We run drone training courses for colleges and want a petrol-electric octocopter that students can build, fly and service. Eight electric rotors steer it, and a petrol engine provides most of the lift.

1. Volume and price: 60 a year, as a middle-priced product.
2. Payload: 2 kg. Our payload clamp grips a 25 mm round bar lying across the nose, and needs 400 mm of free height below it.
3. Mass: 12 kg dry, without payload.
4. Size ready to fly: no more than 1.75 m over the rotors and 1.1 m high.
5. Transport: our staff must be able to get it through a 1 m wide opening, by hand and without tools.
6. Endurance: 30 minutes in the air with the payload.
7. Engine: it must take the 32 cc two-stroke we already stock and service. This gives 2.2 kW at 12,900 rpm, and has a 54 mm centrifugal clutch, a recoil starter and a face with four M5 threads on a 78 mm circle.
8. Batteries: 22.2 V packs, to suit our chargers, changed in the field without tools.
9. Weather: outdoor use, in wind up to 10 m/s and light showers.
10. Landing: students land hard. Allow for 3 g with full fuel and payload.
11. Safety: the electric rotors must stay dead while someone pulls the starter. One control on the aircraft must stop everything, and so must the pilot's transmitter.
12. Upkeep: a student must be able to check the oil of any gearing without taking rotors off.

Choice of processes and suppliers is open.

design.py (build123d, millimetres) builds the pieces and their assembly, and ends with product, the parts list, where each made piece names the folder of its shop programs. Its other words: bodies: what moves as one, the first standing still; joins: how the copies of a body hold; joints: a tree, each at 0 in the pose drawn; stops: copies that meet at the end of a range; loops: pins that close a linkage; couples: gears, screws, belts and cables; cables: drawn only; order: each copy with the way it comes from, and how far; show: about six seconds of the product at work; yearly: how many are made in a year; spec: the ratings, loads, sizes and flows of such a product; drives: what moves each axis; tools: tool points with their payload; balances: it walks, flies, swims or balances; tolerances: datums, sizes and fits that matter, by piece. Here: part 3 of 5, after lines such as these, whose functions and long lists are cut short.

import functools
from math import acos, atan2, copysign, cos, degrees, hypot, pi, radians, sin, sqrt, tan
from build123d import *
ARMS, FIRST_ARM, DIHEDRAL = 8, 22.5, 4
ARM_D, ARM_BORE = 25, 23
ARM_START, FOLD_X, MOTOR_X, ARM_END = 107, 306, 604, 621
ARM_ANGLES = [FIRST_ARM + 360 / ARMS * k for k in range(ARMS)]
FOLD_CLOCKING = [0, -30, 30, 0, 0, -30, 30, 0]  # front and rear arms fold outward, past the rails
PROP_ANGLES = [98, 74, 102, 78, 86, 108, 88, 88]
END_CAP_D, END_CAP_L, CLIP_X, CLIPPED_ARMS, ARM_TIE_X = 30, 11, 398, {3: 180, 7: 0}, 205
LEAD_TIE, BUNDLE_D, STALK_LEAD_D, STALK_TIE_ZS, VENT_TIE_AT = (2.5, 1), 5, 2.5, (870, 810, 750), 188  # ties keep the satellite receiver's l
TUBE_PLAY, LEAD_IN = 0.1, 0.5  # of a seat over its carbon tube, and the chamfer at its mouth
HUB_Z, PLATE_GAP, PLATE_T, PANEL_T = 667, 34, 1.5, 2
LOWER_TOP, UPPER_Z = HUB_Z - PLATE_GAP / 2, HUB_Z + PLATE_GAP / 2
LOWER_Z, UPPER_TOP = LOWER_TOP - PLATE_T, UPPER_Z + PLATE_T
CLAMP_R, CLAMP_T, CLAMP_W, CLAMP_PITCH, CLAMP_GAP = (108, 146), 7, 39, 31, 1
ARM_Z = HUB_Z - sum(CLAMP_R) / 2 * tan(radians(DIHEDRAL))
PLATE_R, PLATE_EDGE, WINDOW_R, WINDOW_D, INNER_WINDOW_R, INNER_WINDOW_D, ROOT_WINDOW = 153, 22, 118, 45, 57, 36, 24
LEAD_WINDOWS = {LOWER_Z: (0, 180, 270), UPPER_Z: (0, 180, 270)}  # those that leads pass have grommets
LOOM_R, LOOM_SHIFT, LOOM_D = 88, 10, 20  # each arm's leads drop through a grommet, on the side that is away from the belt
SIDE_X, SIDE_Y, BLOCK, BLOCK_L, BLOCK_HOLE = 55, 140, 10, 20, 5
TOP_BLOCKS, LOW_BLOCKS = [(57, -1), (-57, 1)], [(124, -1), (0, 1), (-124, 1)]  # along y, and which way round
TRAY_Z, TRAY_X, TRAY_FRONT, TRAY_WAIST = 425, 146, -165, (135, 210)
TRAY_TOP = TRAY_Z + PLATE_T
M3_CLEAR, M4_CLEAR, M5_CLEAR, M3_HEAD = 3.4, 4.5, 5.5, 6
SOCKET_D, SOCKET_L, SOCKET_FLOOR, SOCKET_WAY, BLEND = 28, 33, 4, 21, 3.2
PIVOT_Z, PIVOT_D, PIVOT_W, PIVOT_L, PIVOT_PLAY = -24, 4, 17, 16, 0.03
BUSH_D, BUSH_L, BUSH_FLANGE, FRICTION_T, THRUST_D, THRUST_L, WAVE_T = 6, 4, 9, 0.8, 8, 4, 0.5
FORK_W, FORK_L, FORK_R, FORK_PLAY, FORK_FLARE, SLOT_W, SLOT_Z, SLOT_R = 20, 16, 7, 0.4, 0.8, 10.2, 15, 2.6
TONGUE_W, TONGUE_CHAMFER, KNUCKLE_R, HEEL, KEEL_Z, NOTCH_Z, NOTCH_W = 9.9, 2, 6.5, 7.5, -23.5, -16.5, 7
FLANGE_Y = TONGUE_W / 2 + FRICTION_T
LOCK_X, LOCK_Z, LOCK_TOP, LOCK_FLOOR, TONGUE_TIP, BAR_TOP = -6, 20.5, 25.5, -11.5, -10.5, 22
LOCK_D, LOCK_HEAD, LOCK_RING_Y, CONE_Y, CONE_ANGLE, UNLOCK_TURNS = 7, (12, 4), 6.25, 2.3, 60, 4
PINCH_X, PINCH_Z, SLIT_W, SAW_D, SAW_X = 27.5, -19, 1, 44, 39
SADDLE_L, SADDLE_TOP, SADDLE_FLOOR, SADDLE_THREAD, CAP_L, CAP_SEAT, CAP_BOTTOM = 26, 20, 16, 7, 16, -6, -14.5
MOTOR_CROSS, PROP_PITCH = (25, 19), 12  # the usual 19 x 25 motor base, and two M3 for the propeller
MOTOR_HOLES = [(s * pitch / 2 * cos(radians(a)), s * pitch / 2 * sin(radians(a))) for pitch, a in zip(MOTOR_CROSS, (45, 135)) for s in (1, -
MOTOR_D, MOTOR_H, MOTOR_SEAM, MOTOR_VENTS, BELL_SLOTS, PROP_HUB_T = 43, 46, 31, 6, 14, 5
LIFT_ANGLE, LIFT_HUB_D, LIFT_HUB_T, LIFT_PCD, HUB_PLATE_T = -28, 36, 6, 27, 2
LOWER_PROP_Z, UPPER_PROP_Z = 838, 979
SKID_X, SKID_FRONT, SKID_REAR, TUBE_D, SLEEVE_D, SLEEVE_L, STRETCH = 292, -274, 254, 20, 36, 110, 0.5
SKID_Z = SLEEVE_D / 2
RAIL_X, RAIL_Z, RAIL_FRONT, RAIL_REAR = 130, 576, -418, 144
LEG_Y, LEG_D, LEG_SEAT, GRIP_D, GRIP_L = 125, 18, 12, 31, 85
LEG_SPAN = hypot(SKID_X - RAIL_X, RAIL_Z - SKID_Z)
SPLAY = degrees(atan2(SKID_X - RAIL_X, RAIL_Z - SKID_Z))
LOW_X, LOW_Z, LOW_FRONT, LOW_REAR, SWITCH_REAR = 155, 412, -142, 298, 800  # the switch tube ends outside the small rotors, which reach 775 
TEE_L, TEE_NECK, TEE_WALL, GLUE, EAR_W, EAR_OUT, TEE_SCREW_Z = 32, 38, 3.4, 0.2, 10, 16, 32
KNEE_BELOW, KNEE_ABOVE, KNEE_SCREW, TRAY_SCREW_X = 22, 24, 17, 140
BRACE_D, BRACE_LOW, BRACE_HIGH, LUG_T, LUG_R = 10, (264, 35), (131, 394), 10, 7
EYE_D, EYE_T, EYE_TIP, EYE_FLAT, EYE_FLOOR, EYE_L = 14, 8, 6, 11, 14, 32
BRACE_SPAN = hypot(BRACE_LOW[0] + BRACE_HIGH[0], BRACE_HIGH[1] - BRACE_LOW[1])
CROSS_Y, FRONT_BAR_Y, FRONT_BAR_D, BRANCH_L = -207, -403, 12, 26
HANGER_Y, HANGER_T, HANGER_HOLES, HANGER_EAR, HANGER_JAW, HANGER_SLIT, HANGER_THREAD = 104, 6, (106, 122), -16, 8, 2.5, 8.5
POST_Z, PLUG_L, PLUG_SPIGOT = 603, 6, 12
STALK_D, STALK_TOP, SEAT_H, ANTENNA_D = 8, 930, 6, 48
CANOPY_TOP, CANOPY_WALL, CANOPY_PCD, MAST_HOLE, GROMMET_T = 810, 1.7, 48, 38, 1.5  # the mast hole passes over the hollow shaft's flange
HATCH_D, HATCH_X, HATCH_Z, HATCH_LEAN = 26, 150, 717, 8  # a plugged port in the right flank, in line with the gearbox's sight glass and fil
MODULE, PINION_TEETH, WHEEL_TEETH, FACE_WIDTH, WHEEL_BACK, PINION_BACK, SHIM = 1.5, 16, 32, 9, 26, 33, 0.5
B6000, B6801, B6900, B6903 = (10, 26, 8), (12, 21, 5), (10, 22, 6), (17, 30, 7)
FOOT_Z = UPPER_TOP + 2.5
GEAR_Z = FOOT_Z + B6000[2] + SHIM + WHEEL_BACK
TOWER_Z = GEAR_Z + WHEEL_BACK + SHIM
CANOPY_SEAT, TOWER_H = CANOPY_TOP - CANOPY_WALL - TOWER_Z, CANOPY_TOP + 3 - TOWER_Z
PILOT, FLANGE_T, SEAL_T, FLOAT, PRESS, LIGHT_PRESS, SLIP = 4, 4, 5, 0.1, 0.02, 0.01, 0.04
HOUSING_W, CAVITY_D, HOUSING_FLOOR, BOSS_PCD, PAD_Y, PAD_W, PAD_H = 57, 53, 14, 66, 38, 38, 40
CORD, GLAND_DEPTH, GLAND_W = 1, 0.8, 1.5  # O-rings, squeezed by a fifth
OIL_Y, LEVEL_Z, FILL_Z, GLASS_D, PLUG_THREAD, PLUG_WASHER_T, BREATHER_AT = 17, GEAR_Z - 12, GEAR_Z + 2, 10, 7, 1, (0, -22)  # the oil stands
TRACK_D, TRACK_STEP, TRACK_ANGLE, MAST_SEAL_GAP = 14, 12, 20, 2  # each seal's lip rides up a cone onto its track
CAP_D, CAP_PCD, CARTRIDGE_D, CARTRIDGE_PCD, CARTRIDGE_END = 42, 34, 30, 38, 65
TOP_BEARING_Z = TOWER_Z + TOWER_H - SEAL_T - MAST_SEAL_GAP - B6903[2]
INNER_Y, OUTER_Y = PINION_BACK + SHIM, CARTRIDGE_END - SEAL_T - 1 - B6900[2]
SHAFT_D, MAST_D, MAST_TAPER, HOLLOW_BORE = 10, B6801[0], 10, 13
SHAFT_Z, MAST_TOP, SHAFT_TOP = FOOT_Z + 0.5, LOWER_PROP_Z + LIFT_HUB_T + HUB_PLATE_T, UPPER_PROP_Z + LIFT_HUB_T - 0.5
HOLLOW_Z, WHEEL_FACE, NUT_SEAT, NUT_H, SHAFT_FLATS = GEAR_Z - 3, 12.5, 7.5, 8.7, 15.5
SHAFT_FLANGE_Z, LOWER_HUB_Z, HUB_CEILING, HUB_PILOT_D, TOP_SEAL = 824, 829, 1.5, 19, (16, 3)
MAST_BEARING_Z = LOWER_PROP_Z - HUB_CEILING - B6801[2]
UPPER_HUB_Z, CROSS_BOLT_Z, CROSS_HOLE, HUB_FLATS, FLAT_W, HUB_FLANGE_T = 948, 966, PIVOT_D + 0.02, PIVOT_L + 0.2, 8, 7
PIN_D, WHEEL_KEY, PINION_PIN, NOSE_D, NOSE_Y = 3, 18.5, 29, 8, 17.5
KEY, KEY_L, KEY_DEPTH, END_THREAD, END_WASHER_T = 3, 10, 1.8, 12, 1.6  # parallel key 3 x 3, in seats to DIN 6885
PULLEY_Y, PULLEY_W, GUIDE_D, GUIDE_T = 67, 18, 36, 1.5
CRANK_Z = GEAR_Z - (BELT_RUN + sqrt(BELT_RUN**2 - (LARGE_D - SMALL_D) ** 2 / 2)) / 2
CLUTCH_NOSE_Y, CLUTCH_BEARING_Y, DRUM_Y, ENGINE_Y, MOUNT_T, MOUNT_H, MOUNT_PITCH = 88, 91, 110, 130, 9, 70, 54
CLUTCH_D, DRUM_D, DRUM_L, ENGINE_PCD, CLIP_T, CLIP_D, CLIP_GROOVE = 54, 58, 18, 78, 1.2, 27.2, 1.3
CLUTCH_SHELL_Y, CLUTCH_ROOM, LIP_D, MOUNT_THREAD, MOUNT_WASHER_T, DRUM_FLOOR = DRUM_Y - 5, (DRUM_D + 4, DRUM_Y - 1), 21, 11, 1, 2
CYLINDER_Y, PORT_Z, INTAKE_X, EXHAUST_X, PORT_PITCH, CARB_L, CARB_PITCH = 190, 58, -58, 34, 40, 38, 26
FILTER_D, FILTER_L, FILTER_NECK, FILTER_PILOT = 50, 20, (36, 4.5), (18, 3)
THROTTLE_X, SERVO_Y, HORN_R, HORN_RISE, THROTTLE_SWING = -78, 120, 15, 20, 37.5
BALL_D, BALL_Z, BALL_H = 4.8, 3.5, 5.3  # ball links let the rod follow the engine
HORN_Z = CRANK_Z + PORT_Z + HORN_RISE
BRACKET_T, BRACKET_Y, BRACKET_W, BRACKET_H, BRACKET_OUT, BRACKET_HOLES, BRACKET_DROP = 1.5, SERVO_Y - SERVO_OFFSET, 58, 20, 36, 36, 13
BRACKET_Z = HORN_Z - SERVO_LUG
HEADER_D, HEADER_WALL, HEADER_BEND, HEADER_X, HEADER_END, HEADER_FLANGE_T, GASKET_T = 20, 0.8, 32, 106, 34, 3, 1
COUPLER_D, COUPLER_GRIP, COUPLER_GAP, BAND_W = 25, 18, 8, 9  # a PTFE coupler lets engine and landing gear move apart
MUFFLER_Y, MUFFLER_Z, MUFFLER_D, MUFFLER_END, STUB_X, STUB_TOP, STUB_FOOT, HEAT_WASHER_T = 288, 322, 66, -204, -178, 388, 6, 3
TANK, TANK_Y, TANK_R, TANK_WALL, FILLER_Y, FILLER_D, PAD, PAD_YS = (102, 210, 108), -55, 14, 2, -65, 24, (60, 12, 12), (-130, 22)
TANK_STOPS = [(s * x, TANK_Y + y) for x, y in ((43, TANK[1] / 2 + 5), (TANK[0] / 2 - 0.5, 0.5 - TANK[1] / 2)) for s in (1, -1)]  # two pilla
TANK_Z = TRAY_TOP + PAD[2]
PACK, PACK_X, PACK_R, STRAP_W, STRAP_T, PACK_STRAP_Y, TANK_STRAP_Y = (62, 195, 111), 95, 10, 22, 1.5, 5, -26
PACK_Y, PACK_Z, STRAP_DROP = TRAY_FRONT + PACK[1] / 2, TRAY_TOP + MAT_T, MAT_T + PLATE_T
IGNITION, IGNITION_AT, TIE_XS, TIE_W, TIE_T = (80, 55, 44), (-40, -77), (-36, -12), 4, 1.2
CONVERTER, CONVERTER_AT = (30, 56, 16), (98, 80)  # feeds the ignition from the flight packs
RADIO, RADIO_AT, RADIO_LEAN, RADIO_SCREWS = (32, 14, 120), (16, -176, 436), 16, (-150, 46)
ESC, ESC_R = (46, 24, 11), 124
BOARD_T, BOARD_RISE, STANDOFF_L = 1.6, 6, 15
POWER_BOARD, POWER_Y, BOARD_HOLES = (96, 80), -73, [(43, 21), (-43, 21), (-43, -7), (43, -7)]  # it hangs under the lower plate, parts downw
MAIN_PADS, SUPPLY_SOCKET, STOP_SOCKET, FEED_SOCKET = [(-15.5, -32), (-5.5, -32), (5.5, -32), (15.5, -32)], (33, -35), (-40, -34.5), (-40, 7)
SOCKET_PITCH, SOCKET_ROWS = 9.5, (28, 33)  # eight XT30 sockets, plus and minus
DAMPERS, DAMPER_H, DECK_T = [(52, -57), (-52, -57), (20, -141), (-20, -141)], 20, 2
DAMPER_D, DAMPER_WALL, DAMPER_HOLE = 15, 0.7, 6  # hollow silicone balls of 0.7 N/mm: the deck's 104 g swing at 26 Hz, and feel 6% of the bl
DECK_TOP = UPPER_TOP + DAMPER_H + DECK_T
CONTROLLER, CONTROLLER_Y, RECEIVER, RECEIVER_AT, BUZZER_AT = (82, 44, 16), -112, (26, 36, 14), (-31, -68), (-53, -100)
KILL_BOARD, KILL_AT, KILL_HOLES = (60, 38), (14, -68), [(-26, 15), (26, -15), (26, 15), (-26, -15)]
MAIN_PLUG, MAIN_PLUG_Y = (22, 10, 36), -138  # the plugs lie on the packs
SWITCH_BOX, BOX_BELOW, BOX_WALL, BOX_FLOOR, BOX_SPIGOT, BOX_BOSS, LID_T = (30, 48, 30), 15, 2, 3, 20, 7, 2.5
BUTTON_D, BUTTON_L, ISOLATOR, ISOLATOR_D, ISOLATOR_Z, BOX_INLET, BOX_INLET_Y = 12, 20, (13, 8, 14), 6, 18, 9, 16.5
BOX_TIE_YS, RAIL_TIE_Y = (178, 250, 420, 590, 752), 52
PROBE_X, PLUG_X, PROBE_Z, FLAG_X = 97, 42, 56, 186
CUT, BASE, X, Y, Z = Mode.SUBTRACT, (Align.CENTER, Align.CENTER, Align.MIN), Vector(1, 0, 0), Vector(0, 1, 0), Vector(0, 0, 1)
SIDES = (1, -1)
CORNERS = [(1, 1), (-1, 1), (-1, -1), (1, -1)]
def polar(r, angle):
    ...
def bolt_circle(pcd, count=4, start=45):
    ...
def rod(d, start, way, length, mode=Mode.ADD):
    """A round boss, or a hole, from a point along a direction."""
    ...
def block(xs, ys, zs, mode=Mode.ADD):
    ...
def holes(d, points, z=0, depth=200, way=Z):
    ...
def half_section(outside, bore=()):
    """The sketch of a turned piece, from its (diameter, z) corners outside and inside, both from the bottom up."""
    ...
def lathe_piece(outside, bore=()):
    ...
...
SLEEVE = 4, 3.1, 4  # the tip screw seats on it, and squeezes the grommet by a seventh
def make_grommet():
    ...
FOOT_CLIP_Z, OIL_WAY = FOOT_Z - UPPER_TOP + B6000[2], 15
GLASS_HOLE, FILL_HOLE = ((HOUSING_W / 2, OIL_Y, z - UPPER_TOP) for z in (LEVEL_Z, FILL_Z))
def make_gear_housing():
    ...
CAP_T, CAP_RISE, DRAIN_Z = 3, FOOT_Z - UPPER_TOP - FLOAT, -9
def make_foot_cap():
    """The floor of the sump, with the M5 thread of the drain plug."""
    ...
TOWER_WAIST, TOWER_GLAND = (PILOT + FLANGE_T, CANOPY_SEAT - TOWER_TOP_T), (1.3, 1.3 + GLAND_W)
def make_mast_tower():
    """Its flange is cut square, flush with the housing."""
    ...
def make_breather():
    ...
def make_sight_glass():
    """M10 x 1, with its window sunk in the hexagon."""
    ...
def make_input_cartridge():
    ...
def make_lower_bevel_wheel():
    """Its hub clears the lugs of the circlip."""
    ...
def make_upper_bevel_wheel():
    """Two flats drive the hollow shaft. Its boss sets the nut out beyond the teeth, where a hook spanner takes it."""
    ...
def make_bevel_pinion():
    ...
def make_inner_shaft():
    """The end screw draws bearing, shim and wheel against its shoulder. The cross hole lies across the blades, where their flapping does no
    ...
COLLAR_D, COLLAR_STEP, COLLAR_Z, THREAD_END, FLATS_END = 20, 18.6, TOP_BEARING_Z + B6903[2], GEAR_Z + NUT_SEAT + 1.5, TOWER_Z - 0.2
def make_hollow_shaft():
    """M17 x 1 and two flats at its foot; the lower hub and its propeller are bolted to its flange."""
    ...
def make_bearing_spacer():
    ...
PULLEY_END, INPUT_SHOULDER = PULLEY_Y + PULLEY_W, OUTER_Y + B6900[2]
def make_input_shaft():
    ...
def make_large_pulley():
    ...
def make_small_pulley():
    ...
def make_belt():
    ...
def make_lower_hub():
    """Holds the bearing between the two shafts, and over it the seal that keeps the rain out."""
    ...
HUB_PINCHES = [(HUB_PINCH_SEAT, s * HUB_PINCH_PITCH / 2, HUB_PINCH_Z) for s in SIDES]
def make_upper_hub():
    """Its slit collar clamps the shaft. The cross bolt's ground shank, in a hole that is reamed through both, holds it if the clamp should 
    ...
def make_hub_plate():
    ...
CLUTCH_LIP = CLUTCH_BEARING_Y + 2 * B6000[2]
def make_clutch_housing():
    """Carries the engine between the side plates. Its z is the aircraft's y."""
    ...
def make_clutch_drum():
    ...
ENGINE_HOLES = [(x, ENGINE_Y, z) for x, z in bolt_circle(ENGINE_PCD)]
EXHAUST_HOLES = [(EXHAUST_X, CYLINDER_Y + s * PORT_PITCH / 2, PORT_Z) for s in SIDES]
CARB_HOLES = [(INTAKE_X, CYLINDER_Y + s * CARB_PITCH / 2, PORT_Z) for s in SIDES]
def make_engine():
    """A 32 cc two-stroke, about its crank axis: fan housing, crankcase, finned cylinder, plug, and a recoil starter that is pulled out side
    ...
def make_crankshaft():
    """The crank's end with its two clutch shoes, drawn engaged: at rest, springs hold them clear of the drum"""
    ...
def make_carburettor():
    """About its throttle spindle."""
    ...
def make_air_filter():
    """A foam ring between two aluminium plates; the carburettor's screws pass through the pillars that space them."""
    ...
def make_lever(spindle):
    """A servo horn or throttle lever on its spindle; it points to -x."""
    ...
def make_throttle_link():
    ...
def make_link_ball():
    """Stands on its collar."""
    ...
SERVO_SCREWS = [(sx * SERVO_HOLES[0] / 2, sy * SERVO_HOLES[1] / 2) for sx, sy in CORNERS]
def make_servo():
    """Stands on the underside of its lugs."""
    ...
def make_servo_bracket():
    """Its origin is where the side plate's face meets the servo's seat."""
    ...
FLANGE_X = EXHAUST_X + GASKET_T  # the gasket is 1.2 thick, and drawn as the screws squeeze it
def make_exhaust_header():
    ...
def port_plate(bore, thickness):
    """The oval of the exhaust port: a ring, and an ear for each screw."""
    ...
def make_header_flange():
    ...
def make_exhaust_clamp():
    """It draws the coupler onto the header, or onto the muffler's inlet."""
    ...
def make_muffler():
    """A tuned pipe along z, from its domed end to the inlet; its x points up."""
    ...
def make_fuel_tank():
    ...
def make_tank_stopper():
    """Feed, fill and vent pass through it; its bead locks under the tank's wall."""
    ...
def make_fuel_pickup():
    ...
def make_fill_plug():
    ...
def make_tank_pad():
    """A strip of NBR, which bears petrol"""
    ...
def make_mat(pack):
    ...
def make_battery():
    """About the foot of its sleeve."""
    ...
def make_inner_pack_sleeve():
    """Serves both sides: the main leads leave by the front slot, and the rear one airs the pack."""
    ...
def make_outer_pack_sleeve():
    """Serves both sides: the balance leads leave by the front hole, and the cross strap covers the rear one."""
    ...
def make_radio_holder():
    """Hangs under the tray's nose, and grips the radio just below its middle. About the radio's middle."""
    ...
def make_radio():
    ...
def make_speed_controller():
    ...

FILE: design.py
def make_flight_controller():
    with BuildPart() as controller:
        add(case(CONTROLLER, 8))
        with Locations((0, 0, CONTROLLER[2])), GridLocations(16, 13, 4, 3):
            Box(11, 4.5, 8, mode=CUT)  # keyed sockets
    return controller.part


def make_damper():
    """Its necks are buttoned into the upper plate and the deck."""
    flange, top = DAMPER_HOLE + 4, DAMPER_H + DECK_T
    with BuildPart() as damper:
        revolve(half_section([(DAMPER_HOLE, -PLATE_T - 2), (flange, -PLATE_T), (DAMPER_HOLE, -PLATE_T), (DAMPER_HOLE, 0), (flange, 0),
                              (flange, DAMPER_H), (DAMPER_HOLE, DAMPER_H), (DAMPER_HOLE, top), (flange, top), (DAMPER_HOLE, top + 2)]), Axis.Z)
        with Locations((0, 0, DAMPER_H / 2)):
            Sphere(DAMPER_D / 2)
            Sphere(DAMPER_D / 2 - DAMPER_WALL, mode=CUT)
        holes(3.5, [(0, 0)], -DAMPER_H)
    return damper.part


BOX_MIDDLE, BOX_TOP = (0, SWITCH_BOX[1] / 2 - BOX_BELOW), SWITCH_BOX[1] - BOX_BELOW
LID_SCREWS = [(sx * (SWITCH_BOX[0] - BOX_BOSS) / 2, BOX_MIDDLE[1] + sy * (SWITCH_BOX[1] - BOX_BOSS) / 2) for sx, sy in CORNERS]


def box_outline():
    with BuildSketch() as outline:
        with Locations(BOX_MIDDLE):
            RectangleRounded(*SWITCH_BOX[:2], BOX_BOSS / 2)
    return outline.sketch


def make_switch_box():
    """About the end of the lower tube, which its spigot is bonded into; its y points up. Both switches are sealed, and the box drains"""
    (wide, high, deep), spigot = SWITCH_BOX, LEG_D - 2 - GLUE
    with BuildPart() as box:
        extrude(box_outline(), deep)
        with BuildSketch(Plane.XY.offset(BOX_FLOOR)):
            with Locations(BOX_MIDDLE):
                Rectangle(wide - 2 * BOX_WALL, high - 2 * BOX_WALL)
            with Locations(*LID_SCREWS):
                RectangleRounded(BOX_BOSS, BOX_BOSS, 2, mode=CUT)
        extrude(amount=deep, mode=CUT)
        revolve(half_section([(spigot - 1, -BOX_SPIGOT), (spigot, 0.5 - BOX_SPIGOT), (spigot, 0)], [(spigot - 4, -BOX_SPIGOT), (spigot - 4, 0)]), Axis.Z)
        holes(BOX_INLET, [(0, BOX_INLET_Y)])
        holes(BOX_INLET + 5, [(0, BOX_INLET_Y)], PLATE_T, BOX_FLOOR)
        holes(2.2, LID_SCREWS, deep, 9, -Z)
        rod(ISOLATOR_D + 0.3, (0, BOX_TOP, ISOLATOR_Z), -Y, BOX_WALL, CUT)
        rod(3, (0, -BOX_BELOW, deep / 2), Y, BOX_WALL, CUT)
    return box.part


def make_switch_lid():
    with BuildPart() as lid:
        extrude(box_outline(), LID_T)
        chamfer(lid.edges().group_by(Axis.Z)[-1], 0.5)
        holes(BUTTON_D + 0.3, [(0, 0)])
        holes(3.2, LID_SCREWS)
    return lid.part


def make_isolator():
    """A toggle switch whose lever is lifted before it can be thrown, drawn upright"""
    with BuildPart() as switch:
        Box(*ISOLATOR, align=(Align.CENTER, Align.CENTER, Align.MAX))
        revolve(half_section([(ISOLATOR_D, 0), (ISOLATOR_D, 8), (3, 8), (3, 11), (5, 12), (5, 18), (4, 19)]), Axis.Z)
    return switch.part


def make_safety_button():
    return lathe_piece([(BUTTON_D, -BUTTON_L), (BUTTON_D, 0), (16, 0), (16, 4), (9, 4), (9, 8), (24, 8), (24, 11), (20, 13.5), (10, 15)])


LEAD_PADS = [[((k - (ARMS - 1) / 2) * SOCKET_PITCH, y) for y in SOCKET_ROWS] for k in range(ARMS)]


def make_panel_nut(d):
    with BuildPart() as nut:
        with BuildSketch():
            RegularPolygon(d / 2 + 1, 6, major_radius=False)
            Circle(d / 2, mode=CUT)
        extrude(amount=2)
    return nut.part


def make_lead_grommet(hole):
    flange, bore = hole + 4, hole - 4
    return lathe_piece([(flange - 1, -1.5), (flange, 0), (hole, 0), (hole, PLATE_T), (flange, PLATE_T), (flange - 1, PLATE_T + 1.5)], [(bore + 2, -1.5), (bore, 0), (bore, PLATE_T), (bore + 2, PLATE_T + 1.5)])


def make_power_board():
    with BuildPart() as board:
        with BuildSketch():
            RectangleRounded(*POWER_BOARD, 3)
        extrude(amount=BOARD_T)
        holes(3.2, BOARD_HOLES)
        holes(4.4, MAIN_PADS)
    return board.part


def make_ignition_board():
    with BuildPart() as board:
        with BuildSketch():
            RectangleRounded(*KILL_BOARD, 3)
        extrude(amount=BOARD_T)
        holes(3.2, KILL_HOLES)
    return board.part


def make_plug_pair(size):
    with BuildPart() as pair:
        Box(*size)
        chamfer(pair.edges().filter_by(Axis.Z).group_by(Axis.X)[-1], size[1] / 3)
    return pair.part


def make_probe_box():
    """Its clip round the brace, which runs along its z, is drawn closed"""
    with BuildPart() as box:
        block((-7, 24), (-8, 8), (-12, 12))
        chamfer(box.edges(), 1.5)
        Cylinder(BRACE_D / 2 + 0.05, 30, mode=CUT)
    return box.part


def make_probe():
    return lathe_piece([(24, 0), (27, 2), (32, 20), (30, 22), (6, 23), (4, 30)])


def make_aerial_flag():
    """Tape round an arm, which runs along its x."""
    with BuildPart() as flag:
        rod(ARM_D + 1, (0, 0, 0), X, 8)
        with BuildSketch(Plane.XZ.offset(-ARM_D / 2 - 0.1)):
            Polygon((0, 2), (-2, -18), (6, -32), (34, -40), (34, -34), (20, -20), (8, 2), align=None)
        extrude(amount=-0.8)
        rod(ARM_D + 0.1, (0, 0, 0), X, 8, CUT)
    return flag.part


# ---------------------------------------------------------------- where everything stands


def at(point, way=Z, x=None):
    """A place whose z axis points along that way."""
    return Location(Plane(point, x, way) if x else Plane(point, z_dir=way))


def upright(points, z, way=Z):
    return [at((x, y, z), way) for x, y in points]


def point(place, x=0, y=0, z=0):
    return (place * Pos(x, y, z)).position

def way_of(place, way=Z):
    return point(place, *way) - place.position


HALF_TURN = {1: Rot(0, 0, 0), -1: Rot(0, 0, 180)}
ARM = [Pos(0, 0, ARM_Z) * Rot(0, 0, a) * Rot(0, -DIHEDRAL, 0) for a in ARM_ANGLES]
FOLD = [arm * Pos(FOLD_X, 0, 0) * Rot(clocking, 0, 0) for arm, clocking in zip(ARM, FOLD_CLOCKING)]
MOUNT = [arm * Pos(MOTOR_X, 0, 0) for arm in ARM]
MOTOR = [mount * Pos(0, 0, SADDLE_TOP) for mount in MOUNT]
ROTOR = [motor * Rot(0, 0, angle) for motor, angle in zip(MOTOR, PROP_ANGLES)]
SPOKE = [Rot(0, 0, a) for a in ARM_ANGLES]
WEB = [Pos(*post, LOWER_TOP) * Rot(0, 0, degrees(atan2(y - post[1], x - post[0]))) for post, (x, y) in zip(PILLARS, TOP_BLOCK_HOLES)]
LOCK = [fold * at((LOCK_X, 0, LOCK_Z), Y, X) for fold in FOLD]
CLIP = [ARM[k] * Pos(CLIP_X, 0, 0) * Rot(roll, 0, 0) * Rot(0, 90, 0) for k, roll in CLIPPED_ARMS.items()]

SKID_TEE = [Pos(sx * SKID_X, sy * LEG_Y, SKID_Z) * HALF_TURN[sx] * Rot(0, -SPLAY, 0) for sx, sy in CORNERS]
RAIL_TEE = [tee * Pos(0, 0, LEG_SPAN) * Rot(180, 0, 0) for tee in SKID_TEE]
KNEE = [Pos(sx * LOW_X, sy * LEG_Y, LOW_Z) * HALF_TURN[sx] for sx, sy in CORNERS]
PINCHES = [tee * Pos(EAR_OUT, 0, TEE_SCREW_Z) for tee in SKID_TEE + RAIL_TEE] + [knee * Location(KNEE_PLANE) * Pos(EAR_OUT, 0, KNEE_SCREW) for knee in KNEE] + [clip * Pos(CLIP_OUT, 0, 0) for clip in CLIP]
HANGER = [Pos(sx * RAIL_X, sy * HANGER_Y, RAIL_Z) * HALF_TURN[sx] * Rot(90, 0, 0) for sx, sy in CORNERS]
BRACE_ENDS = [[Vector(s * x, LEG_Y - s * (LUG_T + EYE_T) / 2, z) for x, z in (BRACE_LOW, (-BRACE_HIGH[0], BRACE_HIGH[1]))] for s in SIDES]
BRACE_EYE = [at(a, b - a, Y.cross(b - a)) for ends in BRACE_ENDS for a, b in (ends, ends[::-1])]
BRACE_SIDE = [-1, -1, 1, 1]
MUFFLER_HANGER = at((-LOW_X, MUFFLER_Y, LOW_Z), -Y, X)

LIFT = Rot(0, 0, LIFT_ANGLE)
INPUT = at((0, 0, GEAR_Z), Y, X)
CRANK = at((0, 0, CRANK_Z), Y, X)
BRACKET = Pos(-SIDE_X - PANEL_T, BRACKET_Y, BRACKET_Z)
SERVO_AT = Pos(THROTTLE_X, BRACKET_Y, BRACKET_Z)
RADIO_PLACE = Pos(*RADIO_AT) * Rot(0, RADIO_LEAN, 0)
BOARD_Z, KILL_Z, TANK_TOP = LOWER_Z - STANDOFF_L, DECK_TOP + BOARD_RISE, TANK_Z + TANK[2]
POWER = Pos(0, POWER_Y, BOARD_Z) * Rot(0, 180, 0)


def on_brace(x):
    low, high = BRACE_ENDS[0]
    return low + (high - low) * ((x - low.X) / (high.X - low.X))


BRACE_WAY = (BRACE_ENDS[0][0] - BRACE_ENDS[0][1]).normalized()
PROBE_BOX = at(on_brace(PROBE_X + 8), BRACE_WAY, Y.cross(BRACE_WAY))
PROBE_PLUG = at(on_brace(PLUG_X) - Y * (BRACE_D / 2 + 4) + Z * 8, (0.3, 0, -1), (1, 0, 0.3))
MAIN_PLUG_Z, IGNITION_PLUG, FILL_PLUG, CLUNK = PACK_Z + PACK[2] + STRAP_T + MAIN_PLUG[1] / 2, Pos(98, 40, 505), Pos(-28, -172, 448), Pos(0, TANK_Y, TANK_Z + TANK_WALL + 1)
MAIN_PLUGS = [at((s * PACK_X, MAIN_PLUG_Y, MAIN_PLUG_Z), Y, X) for s in SIDES]
BALANCE_PLUGS = [Pos(x, TRAY_FRONT - 12, z) for x, z in ((-80, 454), (108, 446))]
FLAG = ARM[4] * Pos(FLAG_X, 0, 0)
TUBE_TIES = [ARM[k] * Pos(ARM_TIE_X, 0, 0) * Rot(0, 90, 0) for k in CLIPPED_ARMS] + [at((-96, CROSS_Y, RAIL_Z), X, Y)]  # the last one leaves the payload bar's middle free
BOX = at((LOW_X, SWITCH_REAR, LOW_Z), Y, -X)
LID = BOX * Pos(0, 0, SWITCH_BOX[2])
STALK_TIES = [Pos(0, FRONT_BAR_Y, z) for z in STALK_TIE_ZS]
BOX_TIES, RAIL_TIE = [at((LOW_X, y, LOW_Z), Y, Z) for y in BOX_TIE_YS], at((RAIL_X, RAIL_TIE_Y, RAIL_Z), Y, -X)
VENT_TIE = SKID_TEE[2] * Pos(0, 0, VENT_TIE_AT) * Rot(0, 0, 115)
PROBE_LINK = at((PROBE_X + 9, BRACE_ENDS[0][0].Y, 122), (0.15, 0, 1), (1, 0, -0.15))
SHAFT_ENDS = [at((0, 0, FOOT_Z), -Z), INPUT * Pos(0, 0, PULLEY_END), CRANK * at((0, 0, PULLEY_Y - GUIDE_T), -Z)]
OIL_PLUGS, SIGHT_GLASS = [at(Vector(FILL_HOLE) + Z * UPPER_TOP, X), at((0, 0, UPPER_TOP + DRAIN_Z), -Z)], at(Vector(GLASS_HOLE) + Z * UPPER_TOP, X)
COUPLER_X, COUPLER_L = HEADER_END - COUPLER_GAP - COUPLER_GRIP, COUPLER_GAP + 2 * COUPLER_GRIP
LINK_BALLS = [Pos(THROTTLE_X - HORN_R, y, HORN_Z + 3) for y in (SERVO_Y, CYLINDER_Y)]

if __name__ == "__main__":
    low_clamp, high_clamp, angle_block, side_plate, pillar = make_low_root_clamp(), make_high_root_clamp(), make_angle_block(), make_side_plate(), make_pillar()
    inner_tube, outer_tube = tube(ARM_D, ARM_BORE, FOLD_X - SOCKET_FLOOR - ARM_START), tube(ARM_D, ARM_BORE, ARM_END - FOLD_X - SOCKET_FLOOR)
    inner_socket, outer_socket, pivot, lock_screw, lock_ring, lock_clip = make_inner_socket(), make_outer_socket(), make_shoulder_screw(), make_lock_screw(), make_o_ring(LOCK_D - 2 * CORD), make_e_clip()
    web, tube_tie, plug_washer, exhaust_clamp = make_frame_web(), make_tube_tie(), tube(9, 5.2, PLUG_WASHER_T), make_exhaust_clamp()
    friction_bush, thrust_sleeve, wave_washer = make_friction_bush(), tube(THRUST_D, PIVOT_D + 0.05, THRUST_L), tube(7, 3.2, WAVE_T)
    stalk_tie, lead_tie, lid_screw = make_lead_tie(STALK_D, STALK_LEAD_D), make_lead_tie(LEG_D, BUNDLE_D), make_tapping_screw(2.9, 9.5)
    saddle, saddle_cap, end_cap, clip, stator, rotor = make_motor_saddle(), make_saddle_cap(), make_arm_end_cap(), make_arm_clip(), make_motor_stator(), make_motor_rotor()
    clockwise, anticlockwise, controller = make_control_propeller(-1), make_control_propeller(1), make_speed_controller()
    leg_tee, brace_tee, knee, hanger, eye, cross_tee, end_tee = make_leg_tee(), make_brace_tee(), make_knee(), make_rail_hanger(), make_brace_eye(), make_cross_tee(), make_rail_end_tee()
    skid, rail, leg = tube(TUBE_D, TUBE_D - 2, SKID_REAR - SKID_FRONT), tube(TUBE_D, TUBE_D - 2, RAIL_REAR - RAIL_FRONT), tube(LEG_D, LEG_D - 2, LEG_SPAN - 2 * LEG_SEAT)
    low_tube, brace = tube(LEG_D, LEG_D - 2, LOW_REAR - LOW_FRONT), tube(BRACE_D, BRACE_D - 2, BRACE_SPAN - 2 * EYE_FLOOR)
    skid_sleeve, leg_sleeve, plug, small_plug, insert = make_skid_sleeve(), make_leg_sleeve(), make_tube_plug(), make_small_plug(), lathe_piece([(5, -INSERT_L), (5, 0)], [(4, -INSERT_L), (4, 0)])
    key, end_washer, hub_plate = make_key(), tube(12, 4.3, END_WASHER_T), make_hub_plate()
    rings = {size: (make_inner_ring(size), make_outer_ring(size)) for size in (B6000, B6801, B6900, B6903)}
    inner_sleeve, outer_sleeve = make_inner_pack_sleeve(), make_outer_pack_sleeve()
    battery, pad, damper, spacer, grommet = make_battery(), make_tank_pad(), make_damper(), tube(6, 3.2, BOARD_RISE), make_grommet()
    long_strap = make_strap(girth(-PACK[1] / 2, PACK[1] / 2, -STRAP_DROP, PACK[2], PACK_R), STRAP_W, STRAP_T)
    over = [(-PACK[0] / 2, -STRAP_DROP), (-STRAP_W / 2, -STRAP_DROP - STRAP_T), (STRAP_W / 2, -STRAP_DROP - STRAP_T), *girth(-PACK[0] / 2, PACK[0] / 2, -STRAP_DROP, PACK[2], PACK_R)[1:4], (STRAP_W / 2, PACK[2] + STRAP_T), (-STRAP_W / 2, PACK[2] + STRAP_T)]
    cross_strap = make_strap(over + girth(-PACK[0] / 2, PACK[0] / 2, -STRAP_DROP, PACK[2], PACK_R)[4:], STRAP_W, STRAP_T)
    tie = make_strap([(sx * IGNITION[1] / 2, PLATE_T if sz > 0 else -IGNITION[2]) for sx, sz in CORNERS], TIE_W, TIE_T)
    main_plug, balance_plug, circlip, link_ball = make_plug_pair(MAIN_PLUG), make_plug_pair((14, 6, 19)), make_circlip(), make_link_ball()
    lead_grommet, loom_grommet = make_lead_grommet(WINDOW_D), make_lead_grommet(LOOM_D)
    standoff, mount_washer, heat_washer, sleeve = tube(6, 3, STANDOFF_L), tube(10, 5.3, MOUNT_WASHER_T), tube(12, M5_CLEAR, HEAT_WASHER_T), tube(*SLEEVE)

    assembly = Compound(children=[
        Pos(0, 0, LOWER_Z) * make_lower_plate(),  # Lower plate-1
        Pos(0, 0, UPPER_Z) * make_upper_plate(),  # Upper plate-1
        *[at((x, 0, 0), X, Y) * side_plate for x in (SIDE_X, -SIDE_X - PANEL_T)],  # Side plate
        Pos(0, 0, TRAY_Z) * make_tray(),  # Tray-1
        *[Pos(s * TOP_BLOCK_X, y, LOWER_Z - BLOCK / 2) * HALF_TURN[way] * Rot(0, 90, 0) * angle_block for s in SIDES for y, way in TOP_BLOCKS],  # Angle block
        *[Pos(s * LOW_BLOCK_X, y, TRAY_TOP + BLOCK / 2) * HALF_TURN[way] * angle_block for s in SIDES for y, way in LOW_BLOCKS],  # Angle block
        *[at((s * SIDE_X, y, z), X * -s) * make_screw(4, 12, True) for s in SIDES for y, z in TOP_SIDE_HOLES],  # Side screw
        *[at((s * (SIDE_X + PANEL_T), y, z), X * s) * make_screw(4, 20, True) for s in SIDES for y, z in LOW_SIDE_HOLES],  # Side bolt
        *[at((s * (SIDE_X - BLOCK), y, z), X * -s) * make_nut(4) for s in SIDES for y, z in LOW_SIDE_HOLES],  # Side nut
        *[place * make_screw(4, 10) for place in upright(LOW_BLOCK_HOLES, TRAY_Z, -Z)],  # Block screw
        *[place * web for place in WEB],  # Frame web
        *[place * make_screw(4, 20) for place in upright(TOP_BLOCK_HOLES, LOWER_Z - BLOCK, -Z)],  # Web bolt
        *[place * make_screw(4, 10) for place in upright(TOP_BLOCK_HOLES, UPPER_TOP)],  # Web screw
        Pos(0, BELT_Y, LOWER_TOP) * make_belt_guard(),  # Belt guard-1
        *[place * loom_grommet for place in upright(LOOM_HOLES, UPPER_Z)],  # Loom grommet
        *[Pos(*polar(WINDOW_R, angle), z) * lead_grommet for z, angles in LEAD_WINDOWS.items() for angle in angles] + [Pos(0, 0, LOWER_Z) * lead_grommet],  # Lead grommet
        *[place * pillar for place in upright(TANK_STOPS, TRAY_TOP)],  # Pillar
        *[place * make_screw(4, 45) for place in upright(TANK_STOPS, TRAY_TOP + PLATE_GAP)],  # Tank stop bolt
        *[place * make_nut(4) for place in upright(TANK_STOPS, TRAY_Z, -Z)],  # Tank stop nut
        *[spoke * Pos(CLAMP_R[0], 0, LOWER_TOP) * low_clamp for spoke in SPOKE],  # Low root clamp
        *[spoke * Pos(CLAMP_R[1], 0, LOWER_TOP) * high_clamp for spoke in SPOKE],  # High root clamp
        *[place * make_screw(3, 25) for place in upright(CLAMP_HOLES[::2], UPPER_TOP)],  # Root bolt
        *[place * make_screw(3, 8) for place in upright(CLAMP_HOLES, LOWER_Z, -Z) + upright(CLAMP_HOLES[1::2], UPPER_TOP)],  # Root screw

        *[arm * at((ARM_START, 0, 0), X) * inner_tube for arm in ARM],  # Inner arm tube
        *[arm * at((FOLD_X + SOCKET_FLOOR, 0, 0), X) * outer_tube for arm in ARM],  # Outer arm tube
        *[fold * inner_socket for fold in FOLD],  # Inner fold socket
        *[fold * outer_socket for fold in FOLD],  # Outer fold socket
        *[fold * at((x, rib / 2, PINCH_Z), Y) * make_screw(3, 10) for x, rib in ((-PINCH_X, SLOT_W), (PINCH_X, TONGUE_W)) for fold in FOLD],  # Socket screw
        *[fold * at((0, -PIVOT_W / 2, PIVOT_Z), -Y) * pivot for fold in FOLD],  # Fold pivot
        *[fold * at((0, s * TONGUE_W / 2, PIVOT_Z), Y * s) * friction_bush for fold in FOLD for s in SIDES],  # Friction bush
        *[fold * at((0, FLANGE_Y, PIVOT_Z), Y) * thrust_sleeve for fold in FOLD],  # Thrust sleeve
        *[fold * at((0, FLANGE_Y + THRUST_L, PIVOT_Z), Y) * wave_washer for fold in FOLD],  # Wave washer
        *[fold * at((0, FLANGE_Y + THRUST_L + WAVE_T, PIVOT_Z), Y) * make_nut(3) for fold in FOLD],  # Pivot nut
        *[lock * lock_screw for lock in LOCK],  # Lock screw
        *[lock * Pos(0, 0, LOCK_RING_Y) * lock_ring for lock in LOCK],  # Lock O-ring
        *[lock * Pos(0, 0, LOCK_CLIP_Y - E_CLIP[2]) * lock_clip for lock in LOCK],  # Lock E-clip
        *[mount * saddle for mount in MOUNT],  # Motor saddle
        *[mount * saddle_cap for mount in MOUNT],  # Saddle cap
        *[mount * at((0, s * CLAMP_PITCH / 2, CAP_SEAT), -Z) * make_screw(3, 12) for mount in MOUNT for s in SIDES],  # Saddle screw
        *[motor * stator for motor in MOTOR],  # Motor stator
        *[place * rotor for place in ROTOR],  # Motor rotor
        *[mount * place * make_screw(3, 8) for mount in MOUNT for place in upright(MOTOR_HOLES, SADDLE_FLOOR, -Z)],  # Motor screw
        *[place * Pos(0, 0, MOTOR_H) * clockwise for place in ROTOR[::2]],  # Clockwise propeller
        *[place * Pos(0, 0, MOTOR_H) * anticlockwise for place in ROTOR[1::2]],  # Anticlockwise propeller
        *[place * Pos(0, s * PROP_PITCH / 2, MOTOR_H + PROP_HUB_T) * make_screw(3, 10) for place in ROTOR for s in SIDES],  # Propeller screw
        *[arm * at((ARM_END, 0, 0), X) * end_cap for arm in ARM],  # Arm end cap
        *[place * clip for place in CLIP],  # Arm clip
        *[place * tube_tie for place in TUBE_TIES],  # Tube tie
        *[place * stalk_tie for place in STALK_TIES],  # Stalk tie
        *[place * lead_tie for place in (*BOX_TIES, VENT_TIE)],  # Lead tie
        RAIL_TIE * make_lead_tie(TUBE_D, BUNDLE_D),  # Rail tie-1

        *[at((s * SKID_X, SKID_FRONT, SKID_Z), Y) * skid for s in SIDES],  # Skid
        *[at((s * RAIL_X, RAIL_FRONT, RAIL_Z), Y) * rail for s in SIDES],  # Payload rail
        at((LOW_X, LOW_FRONT, LOW_Z), Y) * tube(LEG_D, LEG_D - 2, SWITCH_REAR - LOW_FRONT),  # Switch tube-1
        at((-LOW_X, LOW_FRONT, LOW_Z), Y) * low_tube,  # Lower tube-1
        *[tee * Pos(0, 0, LEG_SEAT) * leg for tee in SKID_TEE],  # Leg
        *[place * leg_tee for place in RAIL_TEE + SKID_TEE[2:]],  # Leg tee
        *[place * brace_tee for place in SKID_TEE[:2]],  # Brace tee
        *[place * knee for place in KNEE],  # Knee
        *[place * at((0, -EAR_W / 2, 0), -Y) * make_screw(3, 16) for place in PINCHES],  # Pinch bolt
        *[place * at((0, EAR_W / 2, 0), Y) * make_nut(3) for place in PINCHES],  # Pinch nut
        *[place * insert for place in upright(KNEE_SCREWS, TRAY_Z)],  # Knee insert
        *[place * make_screw(4, 8) for place in upright(KNEE_SCREWS, TRAY_TOP)],  # Tray screw
        *[tee * Pos(0, 0, TEE_NECK) * leg_sleeve for tee in RAIL_TEE],  # Leg sleeve
        *[at((sx * SKID_X, SKID_REAR if sy > 0 else SKID_FRONT, SKID_Z), Y * -sy) * skid_sleeve for sx, sy in CORNERS],  # Skid sleeve
        *[at((sx * x, rear if sy > 0 else front, z), Y * sy) * plug for x, front, rear, z in ((SKID_X, SKID_FRONT, SKID_REAR, SKID_Z), (RAIL_X, RAIL_FRONT, RAIL_REAR, RAIL_Z)) for sx, sy in CORNERS],  # Tube plug
        *[at((sx * LOW_X, LOW_REAR if sy > 0 else LOW_FRONT, LOW_Z), Y * sy) * small_plug for sx, sy in CORNERS[1:]],  # Small plug
        *[place * hanger for place in HANGER],  # Rail hanger
        *[place * at((HANGER_JAW, HANGER_EAR, 0), X) * make_screw(3, 16) for place in HANGER] + [MUFFLER_HANGER * at((-HANGER_JAW, -HANGER_EAR, 0), -X) * make_screw(3, 16)],  # Hanger pinch screw
        *[place * make_screw(3, 8) for place in upright(HANGER_SCREWS, LOWER_TOP)],  # Hanger screw
        *[place * Pos(0, 0, EYE_FLOOR) * brace for place in BRACE_EYE[::2]],  # Brace
        *[place * eye for place in BRACE_EYE],  # Brace eye
        *[at(place.position + Y * s * EYE_T / 2, Y * s) * make_screw(4, 25) for place, s in zip(BRACE_EYE, BRACE_SIDE)],  # Brace bolt
        *[at(place.position - Y * s * (EYE_T / 2 + LUG_T), Y * -s) * make_nut(4) for place, s in zip(BRACE_EYE, BRACE_SIDE)],  # Brace nut
        at((LEG_SEAT - RAIL_X, CROSS_Y, RAIL_Z), X) * tube(ARM_D, ARM_BORE, 2 * (RAIL_X - LEG_SEAT)),  # Cross tube-1
        *[at((s * RAIL_X, CROSS_Y, RAIL_Z), X * -s, Z) * cross_tee for s in SIDES],  # Cross tee
        at((LEG_SEAT - RAIL_X, FRONT_BAR_Y, RAIL_Z), X) * tube(FRONT_BAR_D, FRONT_BAR_D - 2, 2 * (RAIL_X - LEG_SEAT)),  # Front bar-1
        *[at((s * RAIL_X, FRONT_BAR_Y, RAIL_Z), X * -s, Z) * end_tee for s in SIDES],  # Rail end tee
        at((0, FRONT_BAR_Y, RAIL_Z), Z, Y) * make_stalk_foot(),  # Stalk foot-1
        Pos(0, FRONT_BAR_Y, RAIL_Z + STALK_D) * tube(STALK_D, STALK_D - 2, STALK_TOP - RAIL_Z - STALK_D),  # Antenna stalk-1
        Pos(0, FRONT_BAR_Y, STALK_TOP) * make_antenna_seat(),  # Antenna seat-1
        Pos(0, FRONT_BAR_Y, STALK_TOP + SEAT_H) * make_antenna(),  # Satellite receiver-1

        Pos(0, 0, UPPER_TOP) * make_gear_housing(),  # Gear housing-1
        *[place * make_screw(4, 45) for place in upright(PILLARS, LOWER_Z, -Z)],  # Gearbox bolt
        Pos(0, 0, UPPER_TOP) * make_foot_cap(),  # Foot cap-1
        *[place * make_screw(3, 8) for place in upright(bolt_circle(CAP_PCD, 3, 30), UPPER_TOP - CAP_T, -Z)],  # Cap screw
        Pos(0, 0, TOWER_Z) * make_mast_tower(),  # Mast tower-1
        *[place * make_screw(4, 12) for place in upright(PILLARS, TOWER_Z + PILOT + FLANGE_T)],  # Tower screw
        INPUT * make_input_cartridge(),  # Input cartridge-1
        *[INPUT * place * make_screw(3, 10) for place in upright(bolt_circle(CARTRIDGE_PCD), PAD_Y + FLANGE_T)],  # Cartridge screw
        Pos(0, 0, UPPER_TOP + GLAND_DEPTH / 2) * make_o_ring(B6000[1]),  # Cap O-ring-1
        Pos(0, 0, TOWER_Z + sum(TOWER_GLAND) / 2) * make_o_ring(CAVITY_D - 2 * CORD),  # Tower O-ring-1
        INPUT * Pos(0, 0, PAD_Y - GLAND_DEPTH / 2) * make_o_ring(CARTRIDGE_D),  # Cartridge O-ring-1
        *[place * plug_washer for place in OIL_PLUGS],  # Plug washer
        *[place * Pos(0, 0, PLUG_WASHER_T) * make_screw(5, 6, True) for place in OIL_PLUGS],  # Oil plug
        SIGHT_GLASS * tube(14, GLASS_D + 0.2, PLUG_WASHER_T),  # Glass washer-1
        SIGHT_GLASS * Pos(0, 0, PLUG_WASHER_T) * make_sight_glass(),  # Sight glass-1
        Pos(*BREATHER_AT, TOWER_Z + TOWER_WAIST[0]) * make_breather(),  # Breather-1
        LIFT * make_inner_shaft(),  # Inner shaft-1
        LIFT * make_hollow_shaft(),  # Hollow shaft-1
        INPUT * make_input_shaft(),  # Input shaft-1
        Pos(0, 0, GEAR_Z) * LIFT * Rot(180, 0, 0) * make_lower_bevel_wheel(),  # Lower bevel wheel-1
        Pos(0, 0, GEAR_Z) * LIFT * make_upper_bevel_wheel(),  # Upper bevel wheel-1
        INPUT * make_bevel_pinion(),  # Bevel pinion-1
        INPUT * at((-9, 0, PINION_PIN), X) * make_spring_pin(18),  # Gear pin-1
        *[place * Pos(SHAFT_D / 2 - KEY_DEPTH, 0, z) * key for place, z in ((LIFT, GEAR_Z - WHEEL_KEY), (INPUT, BELT_Y), (CRANK, BELT_Y))],  # Key
        at((0, 0, GEAR_Z + NUT_SEAT), -Z) * make_slotted_nut(),  # Wheel nut-1
        Pos(0, 0, FOOT_Z + B6000[2]) * tube(15, 10.1, SHIM),  # Foot shim-1
        Pos(0, 0, TOWER_Z - SHIM) * tube(21, 17.1, SHIM),  # Wheel shim-1
        INPUT * Pos(0, 0, PINION_BACK) * tube(13, 8.1, SHIM),  # Pinion shim-1
        Pos(0, 0, TOWER_Z + B6903[2]) * make_bearing_spacer(),  # Bearing spacer-1
        *[place * rings[B6000][0] for place in (Pos(0, 0, FOOT_Z), CRANK * Pos(0, 0, CLUTCH_BEARING_Y), CRANK * Pos(0, 0, CLUTCH_LIP - B6000[2]))],  # 6000 inner ring
        *[place * rings[B6000][1] for place in (Pos(0, 0, FOOT_Z), CRANK * Pos(0, 0, CLUTCH_BEARING_Y), CRANK * Pos(0, 0, CLUTCH_LIP - B6000[2]))],  # 6000 outer ring
        *[Pos(0, 0, z) * rings[B6903][0] for z in (TOWER_Z, TOP_BEARING_Z)],  # 6903 inner ring
        *[Pos(0, 0, z) * rings[B6903][1] for z in (TOWER_Z, TOP_BEARING_Z)],  # 6903 outer ring
        *[INPUT * Pos(0, 0, y) * rings[B6900][0] for y in (INNER_Y, OUTER_Y)],  # 6900 inner ring
        *[INPUT * Pos(0, 0, y) * rings[B6900][1] for y in (INNER_Y, OUTER_Y)],  # 6900 outer ring
        Pos(0, 0, MAST_BEARING_Z) * rings[B6801][0],  # 6801 inner ring-1
        Pos(0, 0, MAST_BEARING_Z) * rings[B6801][1],  # 6801 outer ring-1
        Pos(0, 0, LOWER_PROP_Z + LIFT_HUB_T - TOP_SEAL[1] - LEAD_IN) * make_seal(MAST_D, *TOP_SEAL),  # Hub seal-1
        Pos(0, 0, TOWER_Z + TOWER_H - SEAL_T) * make_seal(COLLAR_D, B6903[1]),  # Mast seal-1
        INPUT * Pos(0, 0, CARTRIDGE_END - SEAL_T) * make_seal(TRACK_D, B6900[1]),  # Input seal-1
        *[place * end_washer for place in SHAFT_ENDS],  # End washer
        *[place * Pos(0, 0, END_WASHER_T) * make_screw(4, 12) for place in SHAFT_ENDS],  # Thread-locked end screw

        INPUT * Pos(0, 0, PULLEY_Y) * make_large_pulley(),  # Large pulley-1
        CRANK * Pos(0, 0, PULLEY_Y) * make_small_pulley(),  # Small pulley-1
        at((0, BELT_Y, GEAR_Z), -Y, X) * make_belt(),  # Belt-1
        LIFT * Pos(0, 0, LOWER_HUB_Z) * make_lower_hub(),  # Lower hub-1
        LIFT * Pos(0, 0, UPPER_HUB_Z) * make_upper_hub(),  # Upper hub-1
        LIFT * at((0, HUB_FLATS / 2, CROSS_BOLT_Z), Y) * pivot,  # Cross bolt-1
        LIFT * at((0, -HUB_FLATS / 2, CROSS_BOLT_Z), -Y) * make_nut(3),  # Cross nut-1
        *[LIFT * Pos(0, 0, UPPER_HUB_Z) * at(seat, X) * make_screw(3, 10) for seat in HUB_PINCHES],  # Hub pinch screw
        LIFT * Pos(0, 0, UPPER_PROP_Z) * make_lift_propeller(-1, SHAFT_D + 0.05),  # Upper lift propeller-1
        LIFT * Pos(0, 0, LOWER_PROP_Z) * make_lift_propeller(1, HUB_PILOT_D + 0.05),  # Lower lift propeller-1
        *[LIFT * Pos(0, 0, z + LIFT_HUB_T) * hub_plate for z in (UPPER_PROP_Z, LOWER_PROP_Z)],  # Hub plate
        *[LIFT * place * make_screw(4, 14) for place in upright(bolt_circle(LIFT_PCD), UPPER_PROP_Z + LIFT_HUB_T + HUB_PLATE_T)],  # Hub screw
        *[LIFT * place * make_screw(4, 22) for place in upright(bolt_circle(LIFT_PCD), MAST_TOP)],  # Flange screw

        CRANK * make_clutch_housing(),  # Clutch housing-1
        *[at((s * (SIDE_X + PANEL_T), y, z), X * s) * mount_washer for s in SIDES for y, z in MOUNT_SCREWS],  # Mount washer
        *[at((s * (SIDE_X + PANEL_T + MOUNT_WASHER_T), y, z), X * s) * make_screw(5, 12) for s in SIDES for y, z in MOUNT_SCREWS],  # Mount screw
        *[place * make_hexagon_bolt(4, 35) for place in upright(JACK_HOLES, TRAY_Z, -Z)],  # Jack screw
        *[place * make_nut(4, locking=False) for place in upright(JACK_HOLES, TRAY_TOP)],  # Jack nut
        *[place * circlip for place in (CRANK * Pos(0, 0, CLUTCH_BEARING_Y - CLIP_T), Pos(0, 0, UPPER_TOP + FOOT_CLIP_Z))],  # Circlip
        CRANK * make_clutch_drum(),  # Clutch drum-1
        Pos(0, 0, CRANK_Z) * make_engine(),  # Engine-1
        CRANK * make_crankshaft(),  # Crankshaft-1
        *[at((x, y - MOUNT_T, CRANK_Z + z), -Y) * make_screw(5, 20) for x, y, z in ENGINE_HOLES],  # Engine screw
        Pos(THROTTLE_X, CYLINDER_Y, CRANK_Z + PORT_Z) * make_carburettor(),  # Carburettor-1
        Pos(THROTTLE_X, CYLINDER_Y, HORN_Z) * make_lever(18),  # Throttle lever-1
        *[at((x - CARB_L - FILTER_L, y, CRANK_Z + z), -X) * make_screw(4, 65) for x, y, z in CARB_HOLES],  # Carburettor screw
        at((INTAKE_X - CARB_L, CYLINDER_Y, CRANK_Z + PORT_Z), -X, Y) * make_air_filter(),  # Air filter-1
        BRACKET * make_servo_bracket(),  # Servo bracket-1
        *[at((-SIDE_X - PANEL_T - BRACKET_T, y, z), -X) * make_screw(3, 10) for y, z in BRACKET_SCREWS] + [SERVO_AT * place * make_screw(3, 10) for place in upright(SERVO_SCREWS, 2.5)],  # Servo bolt
        *[at((-SIDE_X, y, z), X) * make_nut(3) for y, z in BRACKET_SCREWS] + [SERVO_AT * place * make_nut(3) for place in upright(SERVO_SCREWS, -BRACKET_T, -Z)],  # Servo nut
        SERVO_AT * make_servo(),  # Throttle servo-1
        Pos(THROTTLE_X, SERVO_Y, HORN_Z) * make_lever(11),  # Servo horn-1
        LINK_BALLS[0] * Pos(0, 0, BALL_Z) * make_throttle_link(),  # Throttle link-1
        *[place * link_ball for place in LINK_BALLS],  # Link ball
        *[place * Pos(0, 0, BALL_H) * make_screw(2, 8) for place in LINK_BALLS],  # Link screw
        at((EXHAUST_X, CYLINDER_Y, CRANK_Z + PORT_Z), X, Y) * port_plate(HEADER_D - 2, GASKET_T),  # Exhaust gasket-1
        at((FLANGE_X, CYLINDER_Y, CRANK_Z + PORT_Z), X, Y) * make_header_flange(),  # Header flange-1
        make_exhaust_header(),  # Exhaust header-1
        *[at((FLANGE_X + HEADER_FLANGE_T, y, CRANK_Z + z), X) * make_screw(5, 12) for _, y, z in EXHAUST_HOLES],  # Exhaust screw
        *[Pos(STUB_X, MUFFLER_Y, z) * heat_washer for z in (STUB_TOP - HEAT_WASHER_T, STUB_TOP + STUB_FOOT)],  # Heat washer
        Pos(STUB_X, MUFFLER_Y, STUB_TOP + STUB_FOOT + HEAT_WASHER_T) * make_screw(5, 20),  # Stub screw-1
        at((COUPLER_X, MUFFLER_Y, MUFFLER_Z), X) * tube(COUPLER_D, HEADER_D, COUPLER_L),  # Exhaust coupler-1
        *[at((COUPLER_X + x + (COUPLER_GRIP - BAND_W) / 2, MUFFLER_Y, MUFFLER_Z), X, -Z) * exhaust_clamp for x in (0, COUPLER_GRIP + COUPLER_GAP)],  # Exhaust clamp
        at((MUFFLER_END, MUFFLER_Y, MUFFLER_Z), X, Z) * make_muffler(),  # Muffler-1
        MUFFLER_HANGER * make_muffler_hanger(),  # Muffler hanger-1

        *[Pos(0, y, TRAY_TOP) * pad for y in PAD_YS],  # Tank pad
        Pos(0, TANK_Y, TANK_Z) * make_fuel_tank(),  # Fuel tank-1
        Pos(0, TANK_Y + FILLER_Y, TANK_TOP) * make_tank_stopper(),  # Tank stopper-1
        CLUNK * make_fuel_pickup(),  # Fuel pickup-1
        FILL_PLUG * make_fill_plug(),  # Fill plug-1
        Pos(0, TANK_STRAP_Y, 0) * make_strap(girth(-TANK[0] / 2, TANK[0] / 2, TRAY_Z, TANK_TOP, TANK_R), STRAP_W, STRAP_T),  # Tank strap-1
        *[Pos(s * PACK_X, PACK_Y, TRAY_TOP) * make_mat(PACK) for s in SIDES],  # Pack mat
        *[Pos(s * PACK_X, PACK_Y, PACK_Z) * battery for s in SIDES],  # Battery
        *[Pos(s * PACK_X, PACK_Y, PACK_Z) * HALF_TURN[-s] * inner_sleeve for s in SIDES],  # Inner pack sleeve
        *[Pos(s * PACK_X, PACK_Y, PACK_Z) * HALF_TURN[s] * outer_sleeve for s in SIDES],  # Outer pack sleeve
        *[Pos(s * PACK_X, PACK_Y, PACK_Z) * Rot(0, 0, 90) * long_strap for s in SIDES],  # Long strap
        *[Pos(s * PACK_X, PACK_STRAP_Y, PACK_Z) * cross_strap for s in SIDES],  # Cross strap
        Pos(*CONVERTER_AT, TRAY_TOP) * make_mat(CONVERTER),  # Converter mat-1
        Pos(*CONVERTER_AT, PACK_Z) * case(CONVERTER),  # Ignition converter-1
        Pos(*CONVERTER_AT, 0) * make_strap(girth(-CONVERTER[0] / 2, CONVERTER[0] / 2, TRAY_Z, PACK_Z + CONVERTER[2], 1.7), STRAP_W, STRAP_T),  # Short strap-1
        at((*IGNITION_AT, TRAY_Z), -Z, X) * case(IGNITION),  # Ignition unit-1
        *[Pos(x, IGNITION_AT[1], TRAY_Z) * Rot(0, 0, 90) * tie for x in TIE_XS],  # Ignition tie
        Pos(*RADIO_AT) * make_radio_holder(),  # Radio holder-1
        RADIO_PLACE * make_radio(),  # Telemetry radio-1
        *[place * make_screw(3, 12) for place in upright(RADIO_HOLES, TRAY_TOP)],  # Holder bolt
        *[place * make_nut(3) for place in upright(RADIO_HOLES, TRAY_Z - 4, -Z)],  # Holder nut
        POWER * make_power_board(),  # Power board-1
        *[place * standoff for place in upright(STANDOFFS, BOARD_Z)],  # Board standoff
        *[place * make_screw(3, 8) for place in upright(STANDOFFS, LOWER_TOP) + upright(STANDOFFS, BOARD_Z - BOARD_T, -Z)],  # Standoff screw
        Pos(*KILL_AT, KILL_Z) * make_ignition_board(),  # Ignition board-1
        *[place * spacer for place in upright(KILL_SCREWS, DECK_TOP)],  # Board spacer
        *[place * make_screw(3, 16) for place in upright(KILL_SCREWS, KILL_Z + BOARD_T)],  # Board bolt
        *[place * make_nut(3) for place in upright(KILL_SCREWS, DECK_TOP - DECK_T, -Z)],  # Board nut
        *[spoke * Pos(ESC_R, 0, UPPER_TOP) * controller for spoke in SPOKE],  # Speed controller
        *[place * damper for place in upright(DAMPERS, UPPER_TOP)],  # Deck damper
        Pos(0, 0, DECK_TOP - DECK_T) * make_deck(),  # Avionics deck-1
        Pos(0, CONTROLLER_Y, DECK_TOP) * make_flight_controller(),  # Flight controller-1
        Pos(*RECEIVER_AT, DECK_TOP) * case(RECEIVER),  # Receiver-1
        Pos(*BUZZER_AT, DECK_TOP) * lathe_piece([(14, 0), (14, 7), (13, 8)]),  # Buzzer-1
        BOX * make_switch_box(),  # Switch box-1
        BOX * Pos(0, BOX_INLET_Y, 0) * make_lead_grommet(BOX_INLET),  # Box grommet-1
        BOX * at((0, BOX_TOP - BOX_WALL, ISOLATOR_Z), Y, X) * make_isolator(),  # Motor isolator-1
        BOX * at((0, BOX_TOP, ISOLATOR_Z), Y, X) * make_panel_nut(ISOLATOR_D),  # Isolator nut-1
        LID * make_switch_lid(),  # Switch lid-1
        *[LID * place * lid_screw for place in upright(LID_SCREWS, LID_T)],  # Lid screw
        LID * Pos(0, 0, LID_T) * make_safety_button(),  # Safety button-1
        LID * at((0, 0, 0), -Z) * make_panel_nut(BUTTON_D),  # Button nut-1
        *[place * main_plug for place in MAIN_PLUGS],  # Main plug
        *[place * balance_plug for place in BALANCE_PLUGS],  # Balance plug
        IGNITION_PLUG * make_plug_pair((10, 5, 20)),  # Ignition plug-1
        PROBE_PLUG * make_plug_pair((15, 8, 24)),  # Probe plug-1
        PROBE_LINK * make_plug_pair((7, 5, 12)),  # Probe connector-1
        PROBE_BOX * make_probe_box(),  # Probe amplifier-1
        Pos(PROBE_X, BRACE_ENDS[0][0].Y, PROBE_Z - 14) * make_probe(),  # Air probe-1
        FLAG * make_aerial_flag(),  # Aerial flag-1

        make_canopy(),  # Canopy-1
        Pos(HATCH_X, OIL_Y, HATCH_Z) * Rot(0, 90 - HATCH_LEAN, 0) * make_hatch_plug(),  # Hatch plug-1
        *[at((sx * POST_X, sy * HANGER_Y, POST_Z), X * sx) * grommet for sx, sy in CORNERS],  # Canopy grommet
        *[at((sx * POST_X, sy * HANGER_Y, POST_Z), X * sx) * sleeve for sx, sy in CORNERS],  # Grommet sleeve
        *[at((sx * (POST_X + SLEEVE[2]), sy * HANGER_Y, POST_Z), X * sx) * make_screw(3, 10, True) for sx, sy in CORNERS],  # Tip screw
        *[place * make_screw(3, 6, True) for place in upright(bolt_circle(CANOPY_PCD, 4, 0), CANOPY_TOP)],  # Canopy screw
    ])


# ---------------------------------------------------------------- the product

BLACK, CARBON, NYLON = "black anodised", "#2e2d2c plastic", "#262626 plastic"
RED_WIRE, BLACK_WIRE, WHITE_WIRE, GREEN_HOSE = "#d8262c rubber", "black rubber", "white rubber", "#12806a rubber"
EACH_ARM = range(1, ARMS + 1)
LIFT_SPEED, CONTROL_SPEED = 4300 * 6, 7500 * 6  # degrees a second
LOW_TUBES = "Switch tube-1", "Lower tube-1"  # of the two side frames


def n(name, *numbers):
    return [f"{name}-{k}" for k in numbers]


def run(name, first, last):
    return n(name, *range(first, last + 1))


def share(name, k, each):
    """The copies of a name that belong to arm k."""
    return run(name, each * (k - 1) + 1, each * k)


def made(name, material, finish):
    return {name: {"folder": name.lower().replace(" ", "_"), "material": material, "finish": finish}}


def bought(name, what, finish=None, material=None, grams=None, **more):
    given = {"bought": what, "finish": finish, "material": material, "grams": grams, **more}
    return {name: {word: value for word, value in given.items() if value is not None}}
